We make bar magazines and loading gear for small CNC lathes and sell them from a catalogue to small machine shops.
Those shops want to run unattended, so we need a six-axis industrial robot arm with its own stand and gripper.

1. Volume: 100 a year.
2. Payload: 5 kg in the gripper. The work is round steel blanks, 10 to 50 mm across and oily, put level into a chuck.
3. Reach: 1,200 mm class. With the gripper level, the middle of the grip must get 1,200 mm from the arm's upright axis, at chuck heights of 900 to 1,050 mm above the floor.
4. It must also pick straight down from trays at 700 mm height, 500 to 900 mm out.
5. It swings through at least 300° about the upright axis, at 120°/s or faster.
6. Repeatability: ±0.1 mm at the tool.
7. Customers fit their own tools, so the tool face follows ISO 9409-1-40-4-M6.
8. Floor: four M12 anchors on a 330 mm square. The foot stays within 450 mm square, and the whole within 130 kg.
9. It runs from our control cabinet: 220 V, 3.2 kW, with 220 V and 48 V drive outputs, 24 V and 5 V. The cabinet's cables need an M40 37-pole and an M20 19-pole panel socket. The cabinet has safe axis limits and a two-channel stop.
10. Surroundings: coolant mist and chips, 5 to 40 °C, two shifts a day. No direct jets.
11. On loss of power the arm must not sag, and the work must stay gripped.
12. Two people with a shop hoist can change any drive or moving cable on site, and zero the arm again without measuring gear.
13. We mill, turn, saw, weld, laser-cut, bend, rout and coat. Our suppliers cast, forge, extrude, mould, print, grind, harden, plate, cut gears and make circuit boards.

# The design

## What a 5 kg blank does to each joint

I number the axes J1 (upright) to J6 (tool). The worst static case is a blank held level at full stretch. I estimate the links at 12.5 kg (upper arm), 13 (elbow), 4.7 (forearm), 2 (wrist) and 1.5 (hand).

- J2: 9.81 × (5×1.25 + 1.5×1.2 + 2×1.1 + 4.7×0.85 + 13×0.5 + 12.5×0.25) = about 230 N m.
- J3, summed the same way: about 75 N m.
- A blank swung at 145°/s on 1.25 m: 5 × √(9.81² + 8.0²) = 63 N.
- Links and stops must also bear each drive's peak torque, 960 N m at J1 and J2.

## Getting to the chuck and the tray

The upper arm is 500 mm between axes. The wrist centre lies 577 mm ahead of J3 and 143 above it, so 594 mm away. The grip's middle is 163 mm further on. J2 stands 765 mm above the floor.

At a chuck height of 1,050 mm the reach is √(1,094.5² − 285²) + 163 = 1,220 mm. For the nearest tray J3 folds about 50° down from square, and its range goes to 63°.

| Choice | Taken | Alternative | Why it loses |
|---|---|---|---|
| Stand | 334 mm steel pedestal | Arm on the floor | J2 at 431 mm: reach at the high chuck falls to 1,066 mm |
| Upper arm | One-sided, on the J2 reducer's own bearing | Fork with a second bearing | The same reducer at J1 already takes 960 N m of tilt from J2; a fork adds a bearing to bore in line |
| J5 motor | Frameless, on the J5 axis | Braked 200 W servo | 114 mm long and 1.4 kg, where the can stands out 57.5 mm |
| Base | Casting | Milled from solid | 230 × 230 × 241 mm is a 34 kg block |
| Forearm | Tube with two turned ends | One turned piece | A 94 mm bar, 371 long, weighs 7 kg, and most of it becomes chips |

## Six drives, no balancer

The usable torque is the lower of two: the motor's through its gearing (80 per cent efficient if cycloidal, 70 if strain wave), and the reducer's rating.

| Axis | Static load, N m | Motor through gear, N m | Reducer, N m | Speed |
|---|---|---|---|---|
| J1 | none | 3.3×121×0.8 = 319 | 400 | 145°/s |
| J2 | 230 | 319 | 400 | 145°/s |
| J3 | 75 | 2.4×101×0.8 = 194 | 170 | 175°/s |
| J4 | 10 | 0.64×80×0.7 = 36 | 63 | 225°/s |
| J5 | 10 | 0.42×100×0.7 = 29 | 22 | 180°/s |
| J6 | 2.5 (5 kg, 50 mm off axis) | 0.32×50×0.7 = 11 | 5.4 | 360°/s |

J2 works at 72 per cent of its rating, so it needs no balancer. Cycloidal units stand at J1 to J3, where shocks have the longest lever. Strain wave units stand ahead of the elbow, where mass counts; the J5 unit weighs 0.65 kg. All are bought closed, with main bearings and seals. Their moment ratings are to be confirmed with the supplier.

## Links that carry the peaks

The upper arm is a milled channel with 9 mm walls and a 10 mm floor. Bent sideways by J1's peak, its section modulus of about 24,000 mm³ gives 960,000 / 24,000 = 40 MPa. With the arm upright, J1's peak twists it instead. It is an open section and weak in twist: alone it would see 960,000 × 10 / 64,000 = 150 MPa in shear, close to yield. How much the middle rib and the screwed cover take off must be worked out before release, and that case is to be tested.

The forearm tube is 58 mm across with 6 mm walls. At its cable hole the modulus is about 8,100 mm³. J3's whole 425 N m peak gives 52 MPa there, before the hole's stress rise. A snagged gripper can ask more: with the upper arm upright, J1's peak bends the tube there with 960 × 520 / 740 = 675 N m, so up to 83 MPa if J4 has turned the hole to the side. At the hole's edge that comes near the metal's yield, and an upper arm leaning back asks more still: at its 60° limit 960 × 520 / 307 = 1,626 N m, so 200 MPa, which the hole's stress rise takes past yield. The tube needs a thicker wall there, or J1 a lower torque limit in such poses. The tube must also be inspected after such a crash.

## Holding an oily blank

Three levers close round the blank, driven by one disc whose pins run in their slots. They centre the work from 9 to 58 mm. A braked actuator of 11 N m peak drives the disc. At mid-range each finger presses with about 137 N before friction, and I count on 115 N. At a friction of 0.2 that holds 3 × 0.2 × 115 = 69 N, against 63 N. A thrown blank can hurt someone, so the grip must hold double: 2 × 63 / (3 × 0.2) = 210 N a finger. That asks for an actuator geared to about 20 N m peak, which closes about half as fast, and for a gripper body, disc screws, levers and pins worked out anew. The 63 N leaves out J1's speeding up and braking, so the cabinet must ramp J1 to keep the blank's whole sideways acceleration within the same 8 m/s². Brakes that bite at full speed can pull harder, and the rubber sleeves relax while the grip's brake holds the disc still, so the stronger grip must be sized for both.

## Stops and zeros

J1 stops on a hardened 14 mm pin with a polyurethane sleeve, at ±170.7°. The peak gives 960 / 0.0955 = 10 kN, about 17.5 mm above the top plate, so 650 MPa in the pin. J4 has a like stop, and J3 has one at its folded end. J2, J3's raised end, J5 and J6 have no stop and rely on the cabinet's safe limits.

For zeroing, J2 takes a 10 mm pin through the shoulder into the arm. J3 lies against its stop, J4's dog against a 6 mm pin, and J1, J5 and J6 have marks.

## Pieces at 100 a year

| Pieces | Material | Process, and what it asks |
|---|---|---|
| Pedestal | S235 | Laser-cut plate and sawn tube, welded; top ground and drilled afterwards |
| Base | A356 | Sand cast; 1° draft on the outer walls, 3 mm inside corners, one core |
| Shoulder, top, elbow and J4 plates, wrist | 6061-T6 | Milled; in the shoulder and top plate, motor and reducer pilots are bored from one side |
| Upper arm | 6061-T6 | Routed from plate |
| Elbow case | 6063-T6 | Sawn from an extruded section, 8 mm walls |
| Adapter, forearm ends; tube | 6061-T6 | Turned; sawn; ends bonded and cross-pinned |
| Elbow and wrist caps, J5 can | PA12 | Printed; no mould at this volume |
| Brackets, covers | S235, DC01, galvanised sheet, 5052 | Laser-cut, some bent; inside radius equals gauge |
| Stops | 42CrMo4, S355 | Laser-cut or milled |
| Tool flange, palm, disc, fingers | C45 | Turned, milled or laser-cut |
| Levers; gripper body | 42CrMo4; 6061-T6 | Milled; turned |
| J5 motor: housing, end shield, shaft, magnet holder | 6061-T6, C45, 303, brass | Turned |

## Cables that flex

A 34.5 mm conduit leaves the base, loops round J1, runs under the arm cover and arcs to the elbow. A 19 mm conduit loops under the forearm for J4, and slides through a guide, behind which a bow pays out length. A short lead with a plug at each end passes J5. A four-way slip ring feeds the gripper. Plugs part each flexing length from the rest.

## Building and changing drives

The order is pedestal, base, J1 drive, shoulder, upper arm, elbow, forearm, wrist, hand. Each reducer's output has one stepped diamond pin. The shank is pressed into the driven link (at J3, the upper arm) on the bench, and the head slides into the reducer. So these pins put no press force through a main bearing, and a reducer comes off without drawing one. J1 is the heaviest job, with about 55 kg to hoist off. The hand comes off by six screws and a plug.

## Check against the brief

| Need | Verdict |
|---|---|
| 100 a year | Processes suit it; not costed |
| 5 kg, 10 to 50 mm, level | **Missed for long bars.** A 5 kg, 50 mm blank is 325 mm long; level, it puts about 7 N m on 33 mm sleeves. It must hang. To lie level it needs a second gripper, with V jaws that close across its middle; their force and mass are to be worked out. **Missed** in grip on oil: 69 N, where 126 N is needed. The stronger grip on oil, and acceleration with full blanks: to be tested |
| 1,200 mm | Met: 1,220 mm at the highest chuck |
| Trays | Met, within J3's range |
| 300° at 120°/s | Met: 340°, 145°/s |
| ±0.1 mm | To be tested |
| Tool face | Met in bolt circle, threads, dowel, recess and outside diameter. The rim over the slip ring is 72 mm across, where the standard has 50, so a 50 mm boss stands 6 mm ahead of it; on the rim alone, tools could centre only in the recess |
| Floor, 130 kg | Foot met: 400 mm plate, anchors on 330. Mass to be weighed: the pieces add up to 118 kg, without the cables |
| Cabinet, 3.2 kW | Sockets met. Motor ratings add up to 3.21 kW, so the cabinet must cap the sum; to be tested |
| Mist and chips | **Missed** at the base, which is open at the back above its connector cover. It needs a sealed hood that reaches round the cut-back side walls and lets the signal plug out, deep enough for the J1 plug that stands out there, yet clear of the swinging conduit; the J1 motor's heat inside then needs a test. In front, a rubber seal, glued into the base's notch, fills the 2 mm gap round the conduit's elbow. This seal and the elbow's port bushes are still listed in EPDM, which oil swells, so they must be bought in NBR. The reducers have shaft seals; the whole is to be tested |
| 5 to 40 °C, two shifts | Not shown: the motors' heat at 40 °C, and the life of reducers, flexing cables and slip ring, must be worked out from a day's cycles and the suppliers' ratings |
| Power loss | J1 to J5 and the grip have brakes, whose hold is to be tested, also with a full blank at full speed. **Missed** at J6, which has none, so an off-centre tool can turn. It needs a frameless motor and brake like J5's, in a slimmer housing whose fit is to be checked, as a longer servo would strike the forearm. The brake must share J5's output, since the other cores fill the M40 socket |
| Service | Plugs and zeros provided; to be tried with two people |

Two points about the stops stay open. J2, J3's raised end, J5 and J6 have no hard stop, so the cabinet's maker must confirm that its safe limits cover them. A stop struck at full speed must be renewed, and whether it halts the arm has yet to be worked out from the moving parts' energy.

The model below still lacks the stronger grip, the V jaws, the base's hood and the J6 brake. All four hold up its release, as do the upper arm's strength in twist and the forearm tube's at its cable hole.

design.py (build123d, millimetres) builds the pieces and their assembly, and ends with product, the parts list, where each made piece names the folder of its shop programs. Its other words: bodies: what moves as one, the first standing still; joins: how the copies of a body hold; joints: a tree, each at 0 in the pose drawn; loops: pins that close a linkage; couples: gears, screws, belts and cables; cables: drawn only; order: each copy with the way it comes from, and how far; show: about six seconds of the product at work; stands: false if it is held, hung or bolted down; mounted: what a wall, door or bench holds; yearly: how many are made in a year; spec: the ratings, loads, sizes and flows of such a product; drives: what moves each axis; tools: tool points with their payload. Part 1 of 5:

FILE: design.py
"""Six-axis machine-loading arm, 1,200 mm class, on a steel pedestal, with a three-finger servo gripper."""
import functools
import math
from typing import NamedTuple

from build123d import *


# ---------------------------------------------------------------- pose
ARM_LEAN = 10  # upper arm, back from upright
FOREARM_DIP = 3  # below level
WRIST_BEND = 48  # down from the forearm's line
GRIPPER_TURN = -25  # first lever pivot, about the tool axis

# ---------------------------------------------------------------- threads and fits
PITCH = {2.5: 0.45, 3: 0.5, 4: 0.7, 5: 0.8, 6: 1, 8: 1.25, 10: 1.5, 12: 1.75, 16: 2}
TAP_DRILL = {2.5: 2.05, 3: 2.5, 4: 3.3, 5: 4.2, 6: 5, 8: 6.8, 10: 8.5, 12: 10.2, 16: 14}
CLEARANCE = {2.5: 2.9, 3: 3.4, 4: 4.5, 5: 5.5, 6: 6.6, 8: 9, 10: 11, 12: 13.5, 16: 17.5}
HEAD_SEAT = {3: 6, 4: 8, 5: 9.5, 6: 11, 8: 14}  # counterbores for ISO 4762
SOCKET_HEAD = {2.5: (4.5, 2), 3: (5.5, 2.5), 4: (7, 3), 5: (8.5, 4), 6: (10, 5), 8: (13, 6), 10: (16, 8), 12: (18, 10), 16: (24, 14)}  # head, key
BUTTON_HEAD = {3: (5.7, 1.65, 2), 4: (7.6, 2.2, 2.5), 5: (9.5, 2.75, 3)}  # head, height, key
SUNK_HEAD = {3: (6.72, 2), 5: (11.2, 3)}  # head, key
LEAD, SHORT_LEAD = 0.5, 0.3  # lead-in chamfers of pilots and seats, and of those with an O-ring
TIGHT, SLIP, TURNING = -0.02, 0.02, 0.03  # reamers for a dowel's fast end, its free end, and a hub that turns on one
PILOT_PLAY, GLUE_GAP = 0.04, 0.05  # of a spigot in its H7 bore, and of a bonded seat, on the diameter
SQUEEZE = 0.15  # of a rubber bush or plug in its hole, on the radius
RUN = 0.05  # radial gap between turning and standing parts of a bought unit
THIN, THICK, STOUT, HEAVY = 2, 3, 4, 5  # sheet gauges; inside bend radius equals the gauge
O_CORD, O_SEAT_W, O_SEAT_H = 1.5, 2.1, 1.15  # O-rings round the pilots of motors and reducers, squeezed 23 per cent
CLIP_W, CLIP_T, CLIP_HOLE, CLIP_REACH = 10, 1.2, 4.4, 8  # nylon P-clips for M4; the screw stands CLIP_REACH beside the cable
CLIP_BEND, CLIP_LEGS = 1, 2.6  # inner radius of the upper leg's bend; height over both legs

# ---------------------------------------------------------------- pedestal
FLOOR_SIDE, FLOOR_T, FLOOR_CLIP = 400, 15, 25
ANCHOR_PITCH, ANCHOR_D = 330, 14
COLUMN_SIDE, COLUMN_R = 180, 8
COLUMN_WALL = 6
GUSSET_H, GUSSET_FOOT, GUSSET_TIP, GUSSET_CLIP, GUSSET_T = 200, 76, 20, 10, 15
PEDESTAL_H, TABLE_SIDE, TABLE_CLIP = 334, 250, 20
TABLE_T = 19.5  # the nearest stock plate, 20, ground flat after welding
TABLE_VENT = 100
COLUMN_L = PEDESTAL_H - TABLE_T - FLOOR_T

# ---------------------------------------------------------------- base
FOOT_SIDE, FOOT_T, FOOT_R, FOOT_BOLTS = 230, 18, 10, 198
FOOT_RELIEF_W, FOOT_RELIEF_H = 80, 1.5
FOOT_WINDOW = 130
FOOT_DOWELS = [(-70, -99), (70, 99)]
FOOT_DRAINS = [(76, 0), (0, 76), (-76, 0), (0, -76)]
BASE_CLIP_BOLTS, SIGNAL_LOOM_D = [(23, 76), (-60, 60)], 7  # clips of the power loom's coupling and of the signal loom
BASE_H, BASE_HALF, BASE_CORNER = 241, 109.5, 23  # the corners' centres lie BASE_CORNER off both axes
BASE_DRAFT = 1
BASE_INNER = 86
CAST_R = 3  # inside corners of the casting
BASE_BACK = 86
BASE_SCOOP = [(76, FOOT_T, CAST_R), (76, 44, 8), (21, 64, 20), (21, 180, 20), (BASE_BACK, 206, 8), (BASE_BACK, BASE_H)]  # y, z, radius
NOTCH_W, NOTCH_Z = 38, 222  # way out for the conduit
NOTCH_SEAL = (97, 105)  # the rubber round the conduit elbow lies between these distances from J1
TOP_T, TOP_HALF, TOP_BACK, TOP_R = 18, 111, 95, 8
TOP_BOLTS = [(s * x, y) for x, y in ((95, 68), (95, -20), (55, -88)) for s in (1, -1)]
J1_STOP_R, J1_PIN_D, J1_PIN_L, J1_PIN_SEAT = 95.5, 14, 70, 30  # stop pin behind the ring, pressed into the base's wall; it also locates the top plate
J1_BUFFER, TOP_DOWEL = (20, 21), [(94, 25)]  # the pin's polyurethane sleeve: diameter, length
BOX_HALF, BOX_FRONT, BOX_END, BOX_H = 82, 46, 187, 65
BOX_NOTCH_HALF, BOX_NOTCH_END = 64, 104
TRAY_HALF, TRAY_FRONT, TRAY_LIP = 77, 90, 22
TRAY_BOLTS, EARTH_AT, TERMINAL_T, WASHER_T = [(-62, 102), (62, 102)], (28, 102), 0.8, 0.6
LID_BOLTS, CLINCH_SHANK = [(-55, 171), (5, 171)], 5.4
POWER_AT = (52, 32)  # x and height of the power connector in the box's end
BATTERY_BOARD, BATTERY_BOARD_AT, BOARD_T = (90, 44), (-28, 137), 1.6
BATTERY_SOCKETS = (-22, 0, 22)  # for the arm's loom, the J1 encoder and the cabinet
CELL_AT, CELL_PEGS, CELL_PEG_D = (-33, 6.5), [(2.75, 6), (49.25, -6)], 2.6  # plus pin and pegs of the holder for an AA cell
BATTERY_BOARD_PITCH, BOARD_HOLE, STANDOFF_D, STANDOFF_L = (82, 36), 3.2, 4.2, 8
SIGNAL_Z, SIGNAL_H, SIGNAL_FROM, SIGNAL_TO, SIGNAL_LEG, SIGNAL_IN = 106, 35, 4, 72, 50, 24
SIGNAL_BOLTS = [(13, -10), (13, 10)]
GUIDE_Z, GUIDE_W, GUIDE_H, GUIDE_OUT, GUIDE_END = 193, 42, 40, 31, 53  # conduit guide on the base
GUIDE_BOLTS = [(-12, -24), (12, -24)]
CONDUIT_D, CONDUIT_BORE, CONDUIT_HOLE, LOOP_D = 34.5, 26, 32.5, 19
FITTING_D, FITTING_L, FITTING_STUB, FITTING_THREAD = 42, 35, 10, 32
BASE_FITTING_D, BASE_FITTING_L, BASE_FITTING_NUT = 39, 30, 8  # slim fitting that screws onto the conduit elbow
LOOP_FITTING_D, LOOP_FITTING_L, LOOP_STUB, LOOP_THREAD, LOOP_BORE = 27, 7, 6.5, 25, 15  # fittings of the J4 loop
BEND_D, BEND_R, BEND_TAIL = 34, 29, 12  # conduit elbow
LOCK_NUTS = {40: (46, 4.5), 32: (36, 4), 20: (24, 3), 16: (19, 2.5)}  # thread: across flats, height
POWER_PLUG = (40, 47, 20, 93, 22)  # connectors: thread, diameter and length of the shell, length and diameter at the boot's end
SIGNAL_PLUG = (20, 32, 14, 60, 14)
COUPLINGS = {"Base": (28, 54), "Elbow": (18, 36), "Nose": (13, 36), "J6": (9, 20), "Tool": (9, 12)}  # in-line plug and socket, mated: diameter, length


# ---------------------------------------------------------------- bought drives
class Servo(NamedTuple):
    """AC servo motor; its flange lies on z = 0, its shaft points up, its sockets and key face +x."""
    name: str
    grams: float
    frame: float
    length: float
    cap: tuple  # encoder cap: diameter, length
    flange: float
    notch: float
    pilot: tuple  # diameter, height
    circle: float
    screw: float
    shaft: tuple  # diameter, length
    key: tuple  # width, length
    sockets: tuple  # each: distance from the flange, radius of its seat, size of its plug
    brake: bool = True
    leads: tuple = ()  # flying leads in place of sockets; each: distance from the flange, diameter


class Reducer(NamedTuple):
    """Closed reducer; its case's rear face lies on z = 0, its output faces up."""
    name: str
    grams: float
    d: float
    length: float
    proud: float  # output face above the case
    spigot: tuple  # rear pilot: diameter, height
    bolts: tuple  # case screws: radius, count, thread, counterbore depth (0: tapped from the rear)
    output: tuple  # output flange: diameter, thickness
    boss: tuple  # output pilot: diameter, height
    threads: tuple  # output screws, each pattern: radius, angles, thread, depth
    dowel: tuple  # radius, angle, diameter, depth on either side
    bore: tuple  # input: diameter, key width
    ratio: int
    teeth_r: float = 0  # pitch radius of a strain wave gear
    ports: tuple = ()  # angles of the grease inlet and outlet


PLUGS = {"long": (34, 46, 23, 8), "large": (30, 26, 23, 8), "medium": (22, 17, 16, 6), "loop": (19, 15, 16, 7)}  # angle plugs: diameter, height, thread, cable
SERVO_120 = Servo("1 kW servo", 6200, 120, 144, (76, 26), 12, 21, (95, 4), 130, 8, (19, 55), (6, 25), ((78, 79, "large"), (157, 54, "medium")))
SERVO_80 = Servo("750 W servo", 3000, 80, 158, (70, 4), 8, 14, (70, 3), 90, 6, (19, 35), (6, 20), ((96, 43, "medium"), (134, 43, "medium")))
SERVO_60 = Servo("200 W servo", 1400, 60, 110, (52, 4), 7, 10, (50, 3), 70, 5, (14, 30), (5, 16), (), True, ((55, 6), (95, 6)))
SERVO_40 = Servo("100 W servo", 450, 40, 68, (36, 18), 5, 8, (30, 2.5), 46, 4, (8, 25), (3, 10), (), False, ((22, 3), (52, 3)))
EVEN_6, EVEN_8 = tuple(range(0, 360, 60)), tuple(range(0, 360, 45))
TWO_THREES = (-35, 0, 35, 145, 180, 215)
CROSS_THREES = (66, 90, 114, 246, 270, 294)
CYCLO_170 = Reducer("Reducer 170", 7200, 170, 58, 3, (100, 4), (76, 12, 8, 12), (126, 23), (60, 3), ((48, TWO_THREES, 12, 21), (55, CROSS_THREES, 10, 20)), (38, 90, 8, 8), (19, 6), 121, ports=(75, 195))
CYCLO_134 = Reducer("Reducer 134", 3600, 134, 48, 3, (80, 4), (60, 8, 6, 10), (96, 20), (40, 3), ((37, EVEN_6, 10, 18),), (37, 30, 6, 8), (19, 6), 101, ports=(112.5, 157.5))
WAVE_102 = Reducer("Reducer 102", 1250, 102, 30, 3, (60, 3), (46, 12, 4, 5), (72, 12), (36, 2), ((27, EVEN_8, 5, 10),), (27, 22.5, 4, 5), (14, 5), 80, 31.5)
WAVE_76 = Reducer("Reducer 76", 650, 76, 27, 3, (48, 3), (34.5, 6, 3, 0), (54, 11), (26, 2), ((21, EVEN_8, 4, 9),), (21, 22.5, 3, 4), (8, 2), 100, 21.5)
WAVE_62 = Reducer("Reducer 62", 420, 62, 26, 2, (36, 3), (27, 6, 3, 3.5), (43, 9), (20, 2), ((18, tuple(a + 22.5 for a in EVEN_8), 3, 7),), (18, 180, 3, 4), (8, 3), 50, 17.5)
CASE_THREAD, FLEX_WALL, DRIVE_PINS, INPUT_SEAL = 14, 0.8, 8, (4, 3)  # inside the reducers
GREASE_PLUG, GREASE_WAY = (8, 1, 8, 4), 4  # DIN 906: thread, pitch, length, key; and the drilling behind it
J1_CLOCK, J2_CLOCK, J3_CLOCK, J4_CLOCK, J6_CLOCK = 70, 51, 63, 90, 90  # way that each motor's sockets face
J2_CASE_TURN = -30  # one screw further round, where a key reaches both grease plugs
J3_SHAFT_WAY, J4_SHAFT_WAY = 50, 36  # clear bore between a motor and its reducer

# ---------------------------------------------------------------- shoulder
SHOULDER_HALF, SHOULDER_H, SHOULDER_CLIP = 100, 209, 34
SHOULDER_FACE, SHOULDER_REAR, SHOULDER_END = -44, 40, 84
SHOULDER_FOOT_T, SHOULDER_FOOT_CLIP = 13, 18
J2_HEIGHT, J2_SEAT_Y, RECESS_D, RECESS_GAP = 111, 1, 178, 84
RIB_T, RIB_LOW, RIB_HIGH = 16, 107, 131
MILL_R, POCKET_R = 10, 5.5  # inside corners left by the large and the small cutter
SHOULDER_POCKET, SHOULDER_POCKET_DEPTH = [(88, 19), (88, 63), (42, 19)], 15
ACCESSORY_HOLES = [(y, z) for y in (-30, 24) for z in (30, 154)]
POINTER_W, POINTER_TIP, POINTER_T, POINTER_TOP, POINTER_DROP, POINTER_BOLTS = 26, 12, 5, 16, 38, [(-5, 7), (5, 7)]
POINTER_EYE, POINTER_EYE_DROP = 4, 30
DOG_W, DOG_TIP, DOG_T, DOG_DROP, DOG_FOOT, DOG_PITCH = 28, 11, 12, 47, 14, 48  # stop dog behind the zero pointer
DOG_R, DOG_NOSE, DOG_DOWEL = 93, 9, 13
J2_ZERO_R, J2_ZERO_LEAN, J2_ZERO_GUIDE = 104, 35, 40  # a pin through the shoulder enters the arm where this leans so far back
J2_CLIP_AT, J2_CLIP_D = (10, 62), 14  # clip of the J2 cables on the shoulder's back
HANGER_Y, HANGER_SIDE, HANGER_R, HANGER_H = -183, 56, 12, 38
CONDUIT_ARM_BACK, CONDUIT_ARM_BOLTS = -64, [(-16, -72), (60, -72)]
BRANCH_D, BRANCH_HOLE, BRANCH_TURN = 36, 16, 160

# ---------------------------------------------------------------- upper arm
ARM_L, ARM_W, ARM_T, HUB_T = 500, 98, 76, 52
LOW_HUB_D, HIGH_HUB_D, NECK_R = 146, 126, 20
LOW_RAMP, HIGH_RAMP = 70, 62
LOW_POCKET_R, LOW_POCKET_IN, SIDE_POCKET_IN, LOW_RIB, LOW_FLOOR, SIDE_FLOOR = 62, 37, 28, 9, 36, 40
HIGH_POCKET_R, HIGH_POCKET_IN, HIGH_RIB, HUB_POCKET_R = 50, 24, 7, 4.5
HUB_DISC_D, HUB_DISC_DEPTH = 50, 1
CHANNEL_W, CHANNEL_END = 42, 112
CELL_W, CELL_FLOOR, BRIDGE_L, BRIDGE_W = 80, 10, 24, 64
COVER_END, COVER_NOTCH, COVER_NOTCH_W, COVER_EAR_R = 72, 121, 40, 14
COVER_BOLTS = [(s, y) for s in (100, 250, 400) for y in (-40.5, 40.5)]
SADDLE_PITCH, SADDLE_W, SADDLE_T = 50, 16, 1.5
ARM_STOP_FROM, ARM_STOP_TO, ARM_STOP_Z, ARM_STOP_T = 414, 452, (-10, 32), 6
ARM_STOP_BOLTS = [(422, 7), (422, 19)]
ZERO_BLOCK, ZERO_BLOCK_AT, ZERO_BLOCK_PITCH = (38, 18, 8), (392, -40), 22

# ---------------------------------------------------------------- elbow
ELBOW_R, ELBOW_T, ELBOW_TOP = 68, 66, 84
J3_WALL, J3_MOTOR_ROOM = 20, 112
ELBOW_POCKET, ELBOW_POCKET_DEPTH = [(62, 78), (62, 38), (24, 78)], 14
J4_FACE, J4_RISE, J4_SIDE = 70, 143, 49  # the J4 reducer's seat: ahead of J3, above it, and beside the J3 seat
CASE_SIDE, CASE_CLIP, CASE_L, CASE_BOLT = 118, 12, 183, 47
CASE_WALL, CASE_WEB, CASE_FILLET = 8, 22, 6
CASE_BOLTS = [(x, z) for x in (-20, 6) for z in (-28, -118)]
CASE_DOWELS = [(-7, -50), (-7, -100)]
CASE_PORT, CASE_PORT_AT, ACCESS_D = 28, (-28, -42), 14
J4_PLATE_T = 12
J4_MOTOR_THREAD, J4_SEAT_W = 10.3, 1.9  # the motor's threads end behind the reducer's O-ring step, which is narrow to clear their holes
CAP_L, CAP_END_SIDE, CAP_END_CLIP = 47, 70, 10
CAP_WALL, CAP_LIP, CAP_BOLTS, CAP_SEAT = 3, 5, [(-45, -45), (45, 45)], 8
ELBOW_STOP_T = 10
ELBOW_STOP = [(29, -66, 4), (80, -66, 4), (80, -6, 4), (60, -2, 4), (60, 46, 4), (35, 46, 1), (35, -2, 4), (29, -8, 4)]  # height, place along J3, radius
ELBOW_STOP_BOLTS = [(w, z) for w in (39, 58) for z in (-28, -50)]
ELBOW_STOP_DOWELS = [(38, -14), (72, -58)]  # they take the blow off the screws
STRIKE_FOLD, STRIKE_L = 73, 8  # a bevel of this length under the tongue's tip lies flat on the arm stop, with the forearm so far down from square
ELBOW_EYE, ELBOW_LINE_AT, ELBOW_LINE = (46, -5), (46, 11), (1, 24, 0.3)  # engraved index line: width, length, depth
BRACKET_LOW, BRACKET_HIGH, BRACKET_IN, BRACKET_OUT, BRACKET_BACK = -57, -13, -21, -100, -85
BRACKET_FITTING, BRACKET_TIES, RING_ROOM = (-35, -38), [(-81, -21), (-66, -21)], 106
LOOP_AT, LOOP_Y = 150, -33  # the J4 loop's socket along the forearm, and the height of its bracket
LOOP_GUIDE_AT, LOOP_ARM_W, LOOP_TIP_R = (88, 138), 44, 18
LOOP_LEG, LOOP_BOLTS = (-26, 13, 34), [(-8, -19), (26, -19)]  # its leg on the elbow case: from, to, top
LOOP_START = (0, -160)  # the loop's fitting in the case's far wall
LOOP_GUIDE_HOLE, LOOP_GUIDE_BARB, BUSH_WALL = 25, 0.5, 1.5
TIE_PLATE, TIE_BOLTS, TIE_SLOT = (18, 62, -40, 2), [(30, -20), (30, -33)], (54, -20)
J4_DOG_TURN, J4_DOG_W, J4_DOG_SEAT, J4_DOG_OUT = 122, 14, 43, 66  # it lies in a slot of the adapter
J4_DOG_FROM, J4_DOG_TO, J4_DOG_BOLTS, J4_DOG_SUNK = 31, 55, (37.5, 48), 6  # along J4
J4_NOSE_W, J4_NOSE_IN, J4_NOSE_TIP, J4_NOSE_ROOT = 6, 53, 15, 24  # the dog's nose over the reducer
J4_PIN_R, J4_PIN_D, J4_PIN_L, J4_BUFFER = 60, 10, 35, (13, 10)  # stop pin and its polyurethane sleeve
J4_ZERO_TURN = 58  # hole for a zeroing pin, which the dog's nose is laid against

# ---------------------------------------------------------------- forearm; lengths run from the J4 reducer's seat
ADAPTER_D, ADAPTER_T = 94, 22
ADAPTER_PILOT, ADAPTER_BORE = 66, 24
FLANGE_BOLT_R, FLANGE_PILOT_H = 39, 3
TUBE_D, TUBE_WALL, TUBE_FROM, TUBE_TO = 58, 6, 108, 381
TUBE_SEAT, TUBE_SPIGOT_L, FOREARM_BORE, CROSS_PIN = 47, 28, 38, 5  # the forearm is bonded and pinned from three pieces
ROOT_FLANGE, ROOT_SEAT, ROOT_SLOT_W = 14, 10, 12
ROOT_NECK, ROOT_ROUND, ROOT_BLEND = 6, 18, 20
NOSE_D, NOSE_FACE, NOSE_FLANGE, NOSE_SEAT, NOSE_SLOT_W = 92, 420, 20, 12, 10
NOSE_NECK, NOSE_BLEND = 5, 8
NOSE_PILOT = 56
SOCKET_L, SOCKET_W, SOCKET_OUT, SOCKET_PITCH = 48, 30, 36, 37
J5_AHEAD = 507

# ---------------------------------------------------------------- wrist; lengths run from the wrist centre
BRACKET_FACE, CHEEK_R, CHEEK_IN, CHEEK_OUT = -62, 42, 66, 86
WAY_X, WAY_Y, WAY_D, WAY_DEPTH = -76, -15, 14, 10  # cable way, drilled through the crank and milled along the cheek under the can's foot
CRANK_SOCKET_AT, CRANK_SOCKET_WAY, CRANK_PLUG_TURN = -55, 10, -90  # socket of the loop under J5, whose plug points away from the wrist body
CRANK_CAP_AT, CRANK_CAP_T = -69, 3
J5_SWING, SWING_GAP = 120, 1.5  # J5's range, and what the crank's bevels then leave to the wrist body
MARK_W, MARK_L, MARK_FLOOR, MARK_HOLES = 14, 10, 34, [(-79, -5.5), (-79, 5.5)]
J5_MARK, J5_MARK_BOLTS = (-46, 0, 54, 86), [(-40, -76), (-29, -76)]
STATOR_D, STATOR_STACK, STATOR_L, STATOR_BORE, STATOR_AT = 50, 14, 22, 35, 82.5  # frameless motor 50 x 14
ROTOR_D, ROTOR_BORE, ROTOR_L = 33.8, 26, 18
MOTOR_D, MOTOR_PLAY, MOTOR_NOSE, MOTOR_SEAT, MOTOR_END = 60, 0.5, 70, 76, 103  # its housing, whose nose shares the reducer's bore in the cheek
MOTOR_BOLT_R, MOTOR_BOLTS, MOTOR_LEADS, LEAD_HOLE = 27.5, (15, 105, 195, 285), 150, 5
LEAD_BUSH_BORE, LEAD_BUSH_L, LEAD_BUSH_IN = 3.8, 4.5, 4.8  # it lines the hole for the phases
SHIELD_L, SHIELD_SPIGOT, SHIELD_BORE = 7, 2, 13.6
BEARING_688, BEARING_RACE, FRONT_BEARING_AT, SPACER_D = (8, 16, 5), 10.6, 73, 6  # the bearings have C3 clearance, as they are pressed onto the shaft
WAVE_WASHER = (12.8, 15.6, 0.2, 0.9)  # bore, diameter, thickness, height as fitted; 1.5 high when free
BRAKE_D, BRAKE_L, BRAKE_BOLT_R, BRAKE_BORE, BRAKE_DISC, BRAKE_PLATE = 46, 18, 20, 6, 4, 2.5
BRAKE_BOLTS = (90, 210, 330)
ENCODER_D, ENCODER_SPACER, MAGNET, SHAFT_START, SHAFT_END = 50, 10, (6, 2.5), 50, 126
HOLDER_D, HOLDER_L, HOLDER_SEAT, HOLDER_POCKET = 9, 12, 5, 2  # it centres the magnet, and keeps it 5 clear of the brake's iron
ENCODER_LEAD = 161  # way that the encoder's socket faces
CAN_D, CAN_L, CAN_WALL, CAN_FOOT, CAN_RIM = 66, 57.5, 2, 4, 1.2
CAN_DUCT, CAN_BOLT_R, CAN_BOLTS, CAN_REAR_BOLTS = (15, 16, 5), 37, (30, 100, 260, 330), [(-78, -34), (-78, 34)]
GASKET_T, GASKET_SEAT, GASKET_PLAY = 2, 1.4, 0.2  # foam, squeezed 30 per cent
WRIST_W, WRIST_H, WRIST_FRONT, WRIST_REAR, WRIST_EDGE, WRIST_ARC = 72, 84, 79, -32, 3, 61
WRIST_ROOM, WRIST_ROOM_R, WRIST_WALL, SIDE_PLATE_T = 31, 8, 37, 8
J6_SEAT, J6_ROOM, J6_WAY = 45, 63, (33.5, 225, 7)
LEAD_NOTCH_D = 5  # it lets the slip ring's leads past the lip of its bore, inside the seal
SIDE_BOLTS = [(y, z) for y in (-35.5, 35.5) for z in (-25, 30)]
SIDE_DOWELS = [(-35.5, 0), (35.5, 8)]
WRIST_CAP_BOLTS, WRIST_SOCKET_AT, WRIST_SOCKET_T = [(-8, -36), (-8, 36)], -48, 2
WRIST_MARK, TOOL_MARK_TURN = (3, 64), 210  # zero marks of J6
SLIP_RING_L, SLIP_RING_SPLIT, SLIP_RING_GAP, SLIP_RING_FLANGE = 5, 28, 0.3, 3  # stator's length and inner radius, running gap, rotor's flange
SLIP_RING_BOLTS, SLIP_RING_BOLT_R, FACE_SEAL_D, FACE_SEAL_SEAT, FACE_SEAL_LIP = (135, 315), 28.5, 69, 2, 0.3

# ---------------------------------------------------------------- tool flange, with the bolt circle, dowel, recess and outside diameter of ISO 9409-1-40-4-M6, and gripper
TOOL_FACE, TOOL_D, TOOL_RIM, TOOL_BOSS = 91, 72, 5.5, 6  # the boss, as wide as the hub, stands ahead of the rim that covers the slip ring
TOOL_HUB, TOOL_BOLT_R, TOOL_RECESS, TOOL_RECESS_H, TOOL_BORE = 50, 20, 25, 4, 12
TOOL_SLOT_W, TOOL_SLOT_DEPTH, TOOL_LEADS_AT = 5, 6, 4.6  # a slot in the hub's back passes over the slip ring's leads
GRIPPER_L, GRIPPER_BORE, GRIPPER_FLOOR, GRIPPER_WAY = 37, 58, 10, 14
HAND_NOTCH, HAND_SCREW_DROP, HAND_SCREW_SPREAD = (2.5, 9.5, 8.5), 4.5, 16  # pockets of the radial screws that hold the hand: depth, width, length
PALM_SPIGOT_L, PALM_SPIGOT_BORE, PALM_DOWEL = 8, 50.6, [(32.5, 0)]
ACTUATOR_D, ACTUATOR_L, ACTUATOR_BOLT_R, ACTUATOR_OUT, ACTUATOR_OUT_R = 50, 24, 21, 24, 8
PALM_T, POST_R, POST_D, POST_UP, POST_DOWN = 6, 48, 14, 5, 5
DISC_D, DISC_T, DISC_GAP, PIN_R, PIN_D = 50, 4, 0.5, 19, 5
LEVER_L, LEVER_T, LEVER_HUB, LEVER_END_R = 41, 5.8, 13.8, 6.5
LEVER_OPEN, LEVER_SPAN = 41, (11, 48)
LEVER_SLOT_TURN, LEVER_SLOT, LEVER_PRONG = 28, (28.5, 45), (35, 3.5, 2)  # an open slot; its outer prong's tip: along it, beside it, radius
LEVER_PLAY, PIVOT_D, PIVOT_L, PIVOT_THREAD, PIVOT_WASHER = 0.1, 8, 30, 9, (5.3, 10, 1)
FINGER_D, FINGER_L, FINGER_TIP = 15, 37, 2
FINGER_CORE, FINGER_COLLAR, SLEEVE_L = 12, 14, 33  # the rubber sleeve lies between the lever and a collar
THIRDS = (0, 120, 240)


# ================================================================ features
UP, DOWN = (Align.CENTER, Align.CENTER, Align.MIN), (Align.CENTER, Align.CENTER, Align.MAX)


def polar(r, angle):
    return r * math.cos(math.radians(angle)), r * math.sin(math.radians(angle))


def ring(r, angles):
    return [polar(r, a) for a in angles]


def grid(dx, dy, centre=(0, 0)):
    return [(centre[0] + i * dx / 2, centre[1] + j * dy / 2) for i in (-1, 1) for j in (-1, 1)]


def octagon(side, clip, radius=0):
    a, b = side / 2, side / 2 - clip
    return [(x, y, radius) for x, y in ((a, -b), (a, b), (b, a), (-b, a), (-a, b), (-a, -b), (-b, -a), (b, -a))]


def outline(points):
    """A polygon; a third number rounds that corner."""
    flat = [p[:2] for p in points]
    anticlockwise = sum(a[0] * b[1] - a[1] * b[0] for a, b in zip(flat, flat[1:] + flat[:1])) > 0
    with BuildSketch(mode=Mode.PRIVATE) as sketch:
        Polygon(*(flat if anticlockwise else flat[::-1]), align=None)
        for x, y, radius in (p for p in points if len(p) > 2 and p[2]):
            fillet(sketch.vertices().sort_by_distance((x, y, 0))[0], radius)
    return sketch.sketch


def mirrored(half):
    """A whole outline from its right half."""
    return outline(half + [(-x, *rest) for x, *rest in reversed(half)])


def wrapped(circles):
    """The outline that a taut band makes round circles (x, y, radius), which are given anticlockwise."""
    normals = [math.degrees(math.atan2(b[1] - a[1], b[0] - a[0]) - math.acos((a[2] - b[2]) / math.dist(a[:2], b[:2]))) for a, b in zip(circles, circles[1:] + circles[:1])]
    corners = []
    for (x, y, r), before, after in zip(circles, normals[-1:] + normals, normals):
        half = (after - before) % 360 / 2
        dx, dy = polar(r / math.cos(math.radians(half)), before + half)
        corners.append((x + dx, y + dy, r))
    return outline(corners)


def strip(points, t):
    """Section of sheet along a centre line with square bends, each of inside radius t."""
    ways = [(Vector(b) - Vector(a)).normalized() for a, b in zip(points, points[1:])]
    sides = [[], []]
    for p, before, after in zip(points, ways[:1] + ways, ways + ways[-1:]):
        turn = before.cross(after).Z
        across = Vector(-before.Y - after.Y, before.X + after.X) * (t / 2 if turn else t / 4)
        for side, sign in zip(sides, (1, -1)):
            corner = Vector(p) + across * sign
            side.append((corner.X, corner.Y, 0 if not turn else t if turn * sign > 0 else 2 * t))
    return outline(sides[0] + sides[1][::-1])


def slab(sketch, low, high, plane=Plane.XY, mode=Mode.ADD):
    """Extrudes a sketch along the plane's normal from low to high."""
    extrude(plane.offset(low) * sketch, high - low, dir=plane.z_dir, mode=mode)


def turned(points, mode=Mode.ADD, plane=Plane.XY):
    """Revolves an outline of (radius, z) about the plane's normal."""
    revolve(plane * (Plane.XZ * outline(points)), Axis(plane.origin, plane.z_dir), mode=mode)


def band(r0, r1, z0, z1, mode=Mode.ADD):
    turned([(r0, z0), (r1, z0), (r1, z1), (r0, z1)], mode)


def top(z):
    return Plane.XY.offset(z)


def under(z):
    """A face that looks down; its y runs the other way."""
    return Plane((0, 0, z), (1, 0, 0), (0, 0, -1))


def radial(r, angle, z):
    """A face that looks away from the axis; its x runs along it."""
    return Plane((*polar(r, angle), z), (0, 0, 1), (*polar(1, angle), 0))


def flipped(points):
    return [(x, -y) for x, y in points]


class Holes(NamedTuple):
    """A pattern of holes that go in from a face. kind: tapped, drilled, reamed or bored."""
    name: str
    face: Plane
    at: list
    kind: str
    d: float
    depth: float
    through: bool = False
    seat: tuple = ()  # counterbore (diameter, depth) or countersink (diameter,)
    fine: float = 0  # pitch of a fine thread

    @property
    def pitch(self):
        return self.fine or PITCH[self.d]

    @property
    def core(self):
        return self.d - self.fine if self.fine else TAP_DRILL[self.d]

    def places(self, lift=0):
        """One place for each hole, on its screw's seat, z pointing out."""
        sunk = self.seat[1] if len(self.seat) == 2 else 0
        return [Location(self.face) * Pos(x, y, lift - sunk) for x, y in self.at]


def tapped(name, face, at, m, depth, through=False, fine=0):
    return Holes(name, face, at, "tapped", m, depth, through, fine=fine)


def clear(name, face, at, m, depth, sunk=0):
    return Holes(name, face, at, "drilled", CLEARANCE[m], depth, True, (HEAD_SEAT[m], sunk) if sunk else ())


def countersunk(name, face, at, m, depth):
    return Holes(name, face, at, "drilled", CLEARANCE[m], depth, True, (SUNK_HEAD[m][0],))


def drilled(name, face, at, d, depth, through=True):
    return Holes(name, face, at, "drilled", d, depth, through)


def reamed(name, face, at, d, depth, through=False):
    return Holes(name, face, at, "reamed", d, depth, through)


def tight(name, face, at, d, depth, through=False):
    return reamed(name, face, at, d + TIGHT, depth, through)


def slip(name, face, at, d, depth, through=False):
    return reamed(name, face, at, d + SLIP, depth, through)


def bored(name, face, d, depth, through=False):
    """An H7 seat on the face's origin, with its lead-in."""
    return Holes(name, face, [(0, 0)], "bored", d, depth, through, (d + 2 * LEAD,))


def drill(*patterns):
    """Cuts patterns of holes into the part that is being built."""
    for holes in patterns:
        r, mouth = holes.d / 2, []
        if len(holes.seat) == 2:
            mouth = [(holes.seat[0] / 2, 0), (holes.seat[0] / 2, -holes.seat[1]), (r, -holes.seat[1])]
        elif holes.seat:
            mouth = [(holes.seat[0] / 2, 0), (r, r - holes.seat[0] / 2)]
        floor = [(0, -holes.depth)]
        if holes.kind == "tapped" and not holes.through:  # the tap drill goes three pitches further
            core, end = holes.core / 2, holes.depth + 3 * holes.pitch
            floor = [(core, -holes.depth), (core, -end), (0, -end)]
        elif holes.kind == "reamed" and not holes.through:  # and the reamer's drill half a millimetre
            floor = [(r - 0.1, -holes.depth), (r - 0.1, -holes.depth - 0.5), (0, -holes.depth - 0.5)]
        with BuildPart(mode=Mode.PRIVATE) as cutter:
            turned([(0, 0), *(mouth or [(r, 0)]), (r, -holes.depth), *floor])
        with Locations(*[Location(holes.face) * Pos(x, y) for x, y in holes.at]):
            add(cutter.part, mode=Mode.SUBTRACT)


def case_bolts(unit, clock=0):
    return ring(unit.bolts[0], [clock + k * 360 / unit.bolts[1] for k in range(unit.bolts[1])])


def output_bolts(unit, pattern=0):
    return ring(*unit.threads[pattern][:2])


def output_dowel(unit):
    return [polar(*unit.dowel[:2])]


def motor_bolts(servo, clock=0):
    return ring(servo.circle / 2, [clock + a for a in (45, 135, 225, 315)])


def sealed_pilot(name, face, d, height, step=O_SEAT_W):
    """O-ring step and H7 bore for a spigot."""
    return [Holes(f"{name} O-ring step", face, [(0, 0)], "bored", d + 2 * step, O_SEAT_H),
            Holes(f"{name} pilot", face.offset(-O_SEAT_H), [(0, 0)], "bored", d, height + 1 - O_SEAT_H, False, (d + 2 * SHORT_LEAD,))]


def motor_seat(name, face, servo, clock, thread, through=False):
    """Pilot and screw holes for a servo motor; clock is measured in the face's own x and y."""
    return [*sealed_pilot(name, face, *servo.pilot), tapped(f"{name} screws", face, motor_bolts(servo, clock), servo.screw, thread, through)]


def reducer_seat(name, face, unit, clock, thread, through=False, step=O_SEAT_W):
    return [*sealed_pilot(name, face, *unit.spigot, step), tapped(f"{name} screws", face, case_bolts(unit, clock), unit.bolts[2], thread, through)]


def output_seat(name, face, unit):
    """Pilot recess and dowel hole for a reducer's output, in a face that looks down."""
    return [bored(f"{name} pilot", face, unit.boss[0], unit.boss[1] + 0.5),
            tight(f"{name} dowel", face, flipped(output_dowel(unit)), unit.dowel[2], unit.dowel[3] + 0.5)]


# ================================================================ pedestal
ANCHOR_HOLES = drilled("Anchors", top(FLOOR_T), grid(ANCHOR_PITCH, ANCHOR_PITCH), ANCHOR_D, FLOOR_T)


def make_floor_plate():
    with BuildPart() as plate:
        slab(outline(octagon(FLOOR_SIDE, FLOOR_CLIP)), 0, FLOOR_T)
        drill(ANCHOR_HOLES)
    return plate.part


def make_column():
    with BuildPart() as column:
        with BuildSketch():
            RectangleRounded(COLUMN_SIDE, COLUMN_SIDE, COLUMN_R)
            RectangleRounded(COLUMN_SIDE - 2 * COLUMN_WALL, COLUMN_SIDE - 2 * COLUMN_WALL, COLUMN_R - COLUMN_WALL, mode=Mode.SUBTRACT)
        extrude(amount=COLUMN_L)
    return column.part


def make_gusset():
    with BuildPart() as gusset:
        slab(outline([(GUSSET_CLIP, 0), (GUSSET_FOOT, 0), (GUSSET_TIP, GUSSET_H), (0, GUSSET_H), (0, GUSSET_CLIP)]), 0, GUSSET_T)
    return gusset.part


TABLE_HOLES = [tapped("Base screws", top(TABLE_T), grid(FOOT_BOLTS, FOOT_BOLTS), 16, TABLE_T, True),
               tight("Base dowels", top(TABLE_T), FOOT_DOWELS, 10, 10)]


def make_pedestal_top():
    with BuildPart() as table:
        slab(outline(octagon(TABLE_SIDE, TABLE_CLIP)), 0, TABLE_T)
        Hole(TABLE_VENT / 2)
        drill(*TABLE_HOLES)
    return table.part


# ================================================================ base
def base_plan(half, back, back_r=0):
    """The base seen from above: square behind, two large rounds in front."""
    r = half - BASE_CORNER
    return outline([(-half, -half, r), (half, -half, r), (half, back, back_r), (-half, back, back_r)])


def base_wall(z):
    """Half width of the base's drafted wall at that height."""
    return BASE_HALF - (z - FOOT_T) * math.tan(math.radians(BASE_DRAFT))


BASE_LEAN = math.sin(math.radians(BASE_DRAFT)), math.cos(math.radians(BASE_DRAFT))
GUIDE_FACE = Plane((0, -base_wall(GUIDE_Z), GUIDE_Z), (1, 0, 0), (0, -BASE_LEAN[1], BASE_LEAN[0]))
SIGNAL_FACE = Plane((base_wall(SIGNAL_Z), 0, SIGNAL_Z), (0, 1, 0), (BASE_LEAN[1], 0, BASE_LEAN[0]))
BASE_HOLES = [clear("Foot screws", under(0), grid(FOOT_BOLTS, FOOT_BOLTS), 16, FOOT_T),
              slip("Foot dowels", under(0), flipped(FOOT_DOWELS), 10, 10.5),
              tapped("Tray and earth screws", under(0), flipped([*TRAY_BOLTS, EARTH_AT]), 5, FOOT_T, True),
              tapped("Top plate screws", top(BASE_H), TOP_BOLTS, 12, 25),
              tight("Top plate dowel", top(BASE_H), TOP_DOWEL, 8, 8),
              tapped("Guide screws", GUIDE_FACE, GUIDE_BOLTS, 5, 12),
              tapped("Signal bracket screws", SIGNAL_FACE, SIGNAL_BOLTS, 4, 10),
              tight("Stop pin", top(BASE_H), [(-J1_STOP_R, 0)], J1_PIN_D, J1_PIN_SEAT),
              tapped("Clip screws", top(FOOT_T), BASE_CLIP_BOLTS, 4, FOOT_T, True),
              drilled("Drains", under(0), FOOT_DRAINS, CLEARANCE[6], FOOT_T)]


def base_room(low, high, reach):
    """All that the core keeps free: the motor's room, the open back with its scoops, and the conduit's notch."""
    with BuildPart(mode=Mode.PRIVATE) as room:
        slab(base_plan(BASE_INNER, reach), FOOT_T, high)
        fillet(room.edges().group_by(Axis.Z)[0], CAST_R)
        slab(outline([*BASE_SCOOP[:-1], (BASE_BACK, high), (reach, high), (reach, FOOT_T)]), -reach, reach, Plane.YZ)
        slab(outline([(-NOTCH_W / 2, high), (-NOTCH_W / 2, NOTCH_Z - NOTCH_W / 2, 15), (NOTCH_W / 2, NOTCH_Z - NOTCH_W / 2, 15), (NOTCH_W / 2, high)]), 0, reach, Plane.XZ)
        band(0, FOOT_WINDOW / 2, low, FOOT_T)
    return room.part


def base_blank(low, high, foot_draft=0):
    """Foot and wall, as the pattern has them."""
    with BuildPart(mode=Mode.PRIVATE) as blank:
        with BuildSketch(top(FOOT_T)):
            RectangleRounded(FOOT_SIDE, FOOT_SIDE, FOOT_R)
        extrude(amount=low - FOOT_T, taper=foot_draft)
        extrude(top(FOOT_T) * base_plan(BASE_HALF, TOP_BACK), high - FOOT_T, taper=BASE_DRAFT)
        fillet(blank.faces().filter_by(Plane.XY).sort_by(Axis.Z)[1].inner_wires()[0].edges(), CAST_R)
    return blank.part


def make_base():
    with BuildPart() as base:
        add(base_blank(0, BASE_H))
        add(base_room(0, BASE_H, FOOT_SIDE), mode=Mode.SUBTRACT)
        with BuildSketch():  # the foot stands on four corner pads
            Rectangle(FOOT_SIDE, FOOT_RELIEF_W)
            Rectangle(FOOT_RELIEF_W, FOOT_SIDE)
        extrude(amount=FOOT_RELIEF_H, mode=Mode.SUBTRACT)
        drill(*BASE_HOLES)
    return base.part


TOP_HOLES = [clear("Base screws", top(TOP_T), TOP_BOLTS, 12, TOP_T),
             slip("Stop pin", top(TOP_T), BASE_HOLES[7].at, J1_PIN_D, TOP_T, True),
             drilled("Zero mark", top(TOP_T), [(SHOULDER_HALF + POINTER_T / 2, 0)], 3, 3, False),
             *reducer_seat("Reducer", top(TOP_T), CYCLO_170, J1_CLOCK, TOP_T, True),
             slip("Base dowel", under(0), flipped(TOP_DOWEL), 8, 8.5),
             *motor_seat("Motor", under(0), SERVO_120, -J1_CLOCK, TOP_T, True)]


def make_top_plate():
    with BuildPart() as plate:
        slab(base_plan(TOP_HALF, TOP_BACK, TOP_R), 0, TOP_T)
        Hole(SERVO_120.pilot[0] / 2)  # the motor's pilot goes through, to be bored in line with the reducer's
        drill(*TOP_HOLES)
    return plate.part


TRAY_END = Plane((0, BOX_END, 0), (-1, 0, 0), (0, 1, 0))
BATTERY_BOLTS = grid(*BATTERY_BOARD_PITCH, BATTERY_BOARD_AT)
TRAY_HOLES = [clear("Foot screws", top(THICK), TRAY_BOLTS, 5, THICK),
              drilled("Power socket", TRAY_END, [(-POWER_AT[0], POWER_AT[1])], POWER_PLUG[0] + 0.5, THICK),
              drilled("Standoffs", top(THICK), BATTERY_BOLTS, STANDOFF_D, THICK),
              drilled("Clinch nuts", top(BOX_H - THIN), LID_BOLTS, CLINCH_SHANK, THICK),
              clear("Earth screw", top(THICK), [EARTH_AT], 5, THICK)]
TRAY_TOP = BOX_H - THIN - THICK / 2
TRAY_SECTION = [(TRAY_FRONT, THICK / 2), (BOX_END - THICK / 2, THICK / 2), (BOX_END - THICK / 2, TRAY_TOP), (BOX_END - TRAY_LIP, TRAY_TOP)]


def make_connector_tray():
    with BuildPart() as tray:
        slab(strip(TRAY_SECTION, THICK), -TRAY_HALF, TRAY_HALF, Plane.YZ)
        drill(*TRAY_HOLES)
    return tray.part


LID_HOLES = clear("Cover screws", top(BOX_H), LID_BOLTS, 4, THIN)
LID_SECTION = [(THIN / 2 - BOX_HALF, 0.5), (THIN / 2 - BOX_HALF, BOX_H - THIN / 2), (BOX_HALF - THIN / 2, BOX_H - THIN / 2), (BOX_HALF - THIN / 2, 0.5)]


def make_connector_cover():
    with BuildPart() as cover:
        slab(strip(LID_SECTION, THIN), -BOX_END, -BOX_FRONT, Plane.XZ)
        slab(outline([(-BOX_NOTCH_HALF, 0), (BOX_NOTCH_HALF, 0), (BOX_NOTCH_HALF, BOX_NOTCH_END, 10), (-BOX_NOTCH_HALF, BOX_NOTCH_END, 10)]), 0, BOX_H, mode=Mode.SUBTRACT)
        drill(LID_HOLES)
    return cover.part


def make_battery_board():
    with BuildPart() as board:
        with BuildSketch():
            Rectangle(*BATTERY_BOARD)
            with Locations(*grid(*BATTERY_BOARD_PITCH)):
                Circle(BOARD_HOLE / 2, mode=Mode.SUBTRACT)
            with Locations(*[Vector(CELL_AT) + peg for peg in CELL_PEGS]):
                Circle(CELL_PEG_D / 2, mode=Mode.SUBTRACT)
        extrude(amount=BOARD_T)
    return board.part


SIGNAL_END = Plane((SIGNAL_TO, 0, -SIGNAL_IN), (0, 1, 0), (1, 0, 0))
SIGNAL_HOLES = [clear("Base screws", top(STOUT), SIGNAL_BOLTS, 4, STOUT), drilled("Signal socket", SIGNAL_END, [(0, 0)], SIGNAL_PLUG[0] + 0.5, STOUT)]
SIGNAL_SECTION = [(SIGNAL_FROM, STOUT / 2), (SIGNAL_TO - STOUT / 2, STOUT / 2), (SIGNAL_TO - STOUT / 2, -SIGNAL_LEG)]


def make_signal_bracket():
    with BuildPart() as bracket:
        slab(strip(SIGNAL_SECTION, STOUT), -SIGNAL_H / 2, SIGNAL_H / 2, Plane.XZ)
        drill(*SIGNAL_HOLES)
    return bracket.part


GUIDE_TOP = Plane((0, 0, GUIDE_OUT), (1, 0, 0), (0, 1, 0))
GUIDE_HOLES = [clear("Base screws", top(THICK), GUIDE_BOLTS, 5, THICK), drilled("Conduit elbow", GUIDE_TOP, [(0, 0)], CONDUIT_HOLE, THICK)]
GUIDE_SECTION = [(-GUIDE_H, THICK / 2), (-THICK / 2, THICK / 2), (-THICK / 2, GUIDE_END)]


def make_conduit_guide():
    half = GUIDE_W / 2
    with BuildPart() as guide:
        slab(strip(GUIDE_SECTION, THICK), -half, half, Plane.YZ)
        slab(outline([(-half, 0), (half, 0), (half, GUIDE_END, HANGER_R), (-half, GUIDE_END, HANGER_R)]), 0, GUIDE_H, Plane.XZ, Mode.INTERSECT)
        drill(*GUIDE_HOLES)
    return guide.part


# ================================================================ shoulder
def side_face(y, way):
    """A face of the shoulder square to J2, with its origin on that axis."""
    return Plane((0, y, J2_HEIGHT), (1, 0, 0), (0, way, 0))


SHOULDER_FRONT, SHOULDER_BACK = Plane.YZ.offset(SHOULDER_HALF), Plane((-SHOULDER_HALF, 0, 0), (0, -1, 0), (-1, 0, 0))
DOG_BOLTS, J2_ZERO_AT = [(s * DOG_PITCH / 2, 0) for s in (1, -1)], [polar(J2_ZERO_R, 90 + J2_ZERO_LEAN)]
J2_CLIP_HOLE = tapped("Cable clip screw", SHOULDER_BACK, [J2_CLIP_AT], 4, 10)

SHOULDER_HOLES = [clear("J1 output screws", under(0), flipped(output_bolts(CYCLO_170, 1)), 10, SHOULDER_FOOT_T),
                  *output_seat("J1 output", under(0), CYCLO_170),
                  tapped("Conduit arm screws", under(0), flipped(CONDUIT_ARM_BOLTS), 5, SHOULDER_FOOT_T, True),
                  tapped("Stop dog screws", under(0), [(DOG_R, y) for y, _ in DOG_BOLTS], 8, 13),
                  tight("Stop dog dowel", under(0), [(DOG_R, -DOG_DOWEL)], 8, 10),
                  *reducer_seat("J2 reducer", side_face(J2_SEAT_Y, -1), CYCLO_170, J2_CLOCK, 16),
                  *motor_seat("J2 motor", side_face(SHOULDER_REAR, 1), SERVO_120, -J2_CLOCK, 16),
                  tapped("Accessory holes", SHOULDER_FRONT, ACCESSORY_HOLES[1::2], 8, 12),
                  tapped("Lower accessory holes", SHOULDER_FRONT, ACCESSORY_HOLES[::2], 8, 5),
                  tapped("Zero pointer screws", SHOULDER_FRONT, POINTER_BOLTS, 4, 10), J2_CLIP_HOLE,
                  slip("J2 zeroing pin", side_face(SHOULDER_FACE, -1), J2_ZERO_AT, 10, J2_ZERO_GUIDE, True),
                  drilled("Way of the zeroing pin", side_face(SHOULDER_REAR, 1), flipped(J2_ZERO_AT), CLEARANCE[10], SHOULDER_REAR - SHOULDER_FACE - J2_ZERO_GUIDE, False)]
RIB_OUTLINE = [(SHOULDER_REAR - 2 * MILL_R, 0), (SHOULDER_END, 0), (SHOULDER_END, RIB_LOW, MILL_R), (SHOULDER_REAR, RIB_HIGH, MILL_R),
               (SHOULDER_REAR, RIB_HIGH + 2 * MILL_R), (SHOULDER_REAR - 2 * MILL_R, RIB_HIGH + 2 * MILL_R)]


def make_shoulder():
    half, end, foot, clip = SHOULDER_HALF, SHOULDER_END, SHOULDER_FOOT_T, SHOULDER_FOOT_CLIP
    with BuildPart() as shoulder:
        slab(outline([(-half, 0), (half, 0), (half, SHOULDER_H - SHOULDER_CLIP), (half - SHOULDER_CLIP, SHOULDER_H),
                      (SHOULDER_CLIP - half, SHOULDER_H), (-half, SHOULDER_H - SHOULDER_CLIP)]), -SHOULDER_REAR, -SHOULDER_FACE, Plane.XZ)
        with BuildSketch() as plan:  # foot: round behind the arm, clipped in front
            Circle(end)
            add(outline([(-half, SHOULDER_FACE), (0, SHOULDER_FACE), (0, -end), (half - clip, -end), (half, clip - end), (half, end), (-half, end)]))
            fillet(plan.vertices().sort_by_distance((-70, SHOULDER_FACE, 0))[0], MILL_R)
        extrude(amount=foot)
        slab(outline(RIB_OUTLINE), -half, half, Plane.YZ)
        room = half - RIB_T  # the motor lies between two ribs
        slab(outline([(-room, foot, MILL_R), (room, foot, MILL_R), (room, SHOULDER_H), (-room, SHOULDER_H)]), -end, -SHOULDER_REAR, Plane.XZ, Mode.SUBTRACT)
        with BuildSketch(Plane.XZ.offset(-SHOULDER_FACE)):  # reducer recess, open to the foot for the J1 screws
            with Locations((0, J2_HEIGHT)):
                Circle(RECESS_D / 2)
            add(outline([(-RECESS_GAP / 2, foot, MILL_R), (RECESS_GAP / 2, foot, MILL_R), (RECESS_GAP / 2, J2_HEIGHT), (-RECESS_GAP / 2, J2_HEIGHT)]))
        extrude(amount=SHOULDER_FACE - J2_SEAT_Y, mode=Mode.SUBTRACT)
        for way in (1, -1):
            slab(outline([(way * x, z, POCKET_R) for x, z in SHOULDER_POCKET]), -SHOULDER_FACE - SHOULDER_POCKET_DEPTH, -SHOULDER_FACE, Plane.XZ, Mode.SUBTRACT)
        with Locations(side_face(0, 1)):  # the motor's pilot goes through, to be bored in line with the reducer's
            Hole(SERVO_120.pilot[0] / 2)
        drill(*SHOULDER_HOLES)
    return shoulder.part


POINTER_HOLES = clear("Shoulder screws", top(POINTER_T), POINTER_BOLTS, 4, POINTER_T)


def make_j1_zero_pointer():
    a, b = POINTER_W / 2, POINTER_TIP / 2
    with BuildPart() as pointer:
        slab(mirrored([(b, -POINTER_DROP, 2), (b, 12 - POINTER_DROP), (a, -POINTER_DROP / 2), (a, POINTER_TOP, 2)]), 0, POINTER_T)
        drill(POINTER_HOLES, drilled("Eye", top(POINTER_T), [(0, -POINTER_EYE_DROP)], POINTER_EYE, POINTER_T))
    return pointer.part


DOG_HOLES = [clear("Shoulder screws", Plane((0, -DOG_FOOT, DOG_T / 2), (1, 0, 0), (0, -1, 0)), DOG_BOLTS, 8, DOG_FOOT),
             slip("Shoulder dowel", Plane((0, 0, DOG_T / 2), (1, 0, 0), (0, 1, 0)), [(DOG_DOWEL, 0)], 8, 10.5)]


def make_j1_stop_dog():
    end = DOG_PITCH / 2 + 9
    with BuildPart() as dog:
        slab(mirrored([(DOG_TIP / 2, -DOG_DROP, 1), (DOG_TIP / 2, DOG_NOSE - DOG_DROP), (DOG_W / 2, -DOG_FOOT, 3), (end, -DOG_FOOT, 2), (end, 0)]), 0, DOG_T)
        drill(*DOG_HOLES)
    return dog.part


CONDUIT_ARM_HOLES = [clear("Shoulder screws", top(THICK), CONDUIT_ARM_BOLTS, 5, THICK), drilled("Fitting", top(THICK), [(0, HANGER_Y)], CONDUIT_HOLE, THICK)]


def make_conduit_arm():
    half, tip = HANGER_SIDE / 2, HANGER_Y - HANGER_SIDE / 2
    with BuildPart() as arm:
        slab(outline([(-half, CONDUIT_ARM_BACK, 3), (-half, tip, HANGER_R), (half, tip, HANGER_R), (half, HANGER_Y + half, 20),
                      (SHOULDER_HALF - 2, CONDUIT_ARM_BACK - 8, 3), (SHOULDER_HALF - 2, CONDUIT_ARM_BACK, 2)]), 0, THICK)
        drill(*CONDUIT_ARM_HOLES)
    return arm.part


HANGER_WEB = (HANGER_SIDE - THIN) / 2
HANGER_SECTION = [(-HANGER_SIDE / 2, THIN / 2), (HANGER_WEB, THIN / 2), (HANGER_WEB, HANGER_H - THIN / 2), (-HANGER_SIDE / 2, HANGER_H - THIN / 2)]


def make_conduit_hanger():
    half = HANGER_SIDE / 2
    with BuildPart() as hanger:
        slab(strip(HANGER_SECTION, THIN), -half, half, Plane.YZ)
        slab(outline([(-half, half), (-half, -half, HANGER_R), (half, -half, HANGER_R), (half, half)]), 0, HANGER_H, mode=Mode.INTERSECT)
        Hole(CONDUIT_HOLE / 2)
    return hanger.part


# ================================================================ upper arm
def upper_hub(z, way=1):
    return Plane((ARM_L, 0, z), (1, 0, 0), (0, 0, way))


def hub_pocket(inner, outer, start, end, rib):
    """A pocket between two radii and two ribs."""
    with BuildSketch(mode=Mode.PRIVATE) as pocket:
        Circle(outer)
        Circle(inner, mode=Mode.SUBTRACT)
        add(outline([(0, 0), *ring(3 * outer, (start, (start + end) / 2, end))]), mode=Mode.INTERSECT)
        with Locations(Rot(Z=start), Rot(Z=end)):
            Rectangle(2 * outer, rib, align=(Align.MIN, Align.CENTER), mode=Mode.SUBTRACT)
        fillet([v for v in pocket.vertices() if abs(v.Y) > 1], HUB_POCKET_R)
    return pocket.sketch


def ramp_radius(length):
    rise = ARM_T - HUB_T
    return (length ** 2 + rise ** 2) / (2 * rise)


ARM_FRONT = Plane((0, -ARM_W / 2, 0), (1, 0, 0), (0, -1, 0))
ARM_SADDLE_BOLTS = [(0, s * SADDLE_PITCH / 2) for s in (1, -1)]
ARM_HOLES = [clear("J2 output screws", top(LOW_FLOOR), output_bolts(CYCLO_170), 12, LOW_FLOOR),
             clear("J3 output screws", upper_hub(LOW_FLOOR), output_bolts(CYCLO_134), 10, LOW_FLOOR),
             tapped("Cover screws", top(ARM_T), COVER_BOLTS, 5, 12),
             tapped("Saddle screws", top(LOW_FLOOR), [(ARM_L / 2, y) for _, y in ARM_SADDLE_BOLTS], 5, 11),
             tapped("Lower hub rim", top(HUB_T), ring(67.5, (90, 180, 270)), 4, 8),
             tapped("Upper hub rim", upper_hub(HUB_T), ring(56.5, (0, 90, 270)), 4, 8),
             tapped("Lower hub disc", top(HUB_T - HUB_DISC_DEPTH), ring(20, (125, 305)), 5, 10),
             tapped("Lower hub boss", top(HUB_T), [(-31, 0)], 4, 8),
             tapped("Upper hub boss", upper_hub(HUB_T), [(18, 0)], 5, 10),
             drilled("Upper hub ribs", upper_hub(HUB_T), ring(27, (30, 90, 270, 330)), 3, 6, False),
             *output_seat("J2 output", under(0), CYCLO_170), *output_seat("J3 output", upper_hub(0, -1), CYCLO_134),
             tapped("Zero block screws", under(0), flipped([(ZERO_BLOCK_AT[0] + s * ZERO_BLOCK_PITCH / 2, ZERO_BLOCK_AT[1]) for s in (1, -1)]), 4, 10),
             tapped("Stop screws", ARM_FRONT, ARM_STOP_BOLTS, 4, 10),
             tapped("Lower hub pockets", top(SIDE_FLOOR), ring((SIDE_POCKET_IN + LOW_POCKET_R) / 2, (90, 270)), 5, 10),
             slip("J2 zeroing pin", under(0), [(J2_ZERO_R, 0)], 10, 8)]
RAMP_HOLES = [tapped("Lower hub boss on the ramp", top(HUB_T + 6), [(31, 0)], 4, 12),
              tapped("Upper hub boss on the ramp", upper_hub(HUB_T + 3), [(-18, 0)], 5, 12),
              drilled("Upper hub ribs on the ramp", upper_hub(HUB_T + 5), ring(27, (150, 210)), 3, 9, False)]
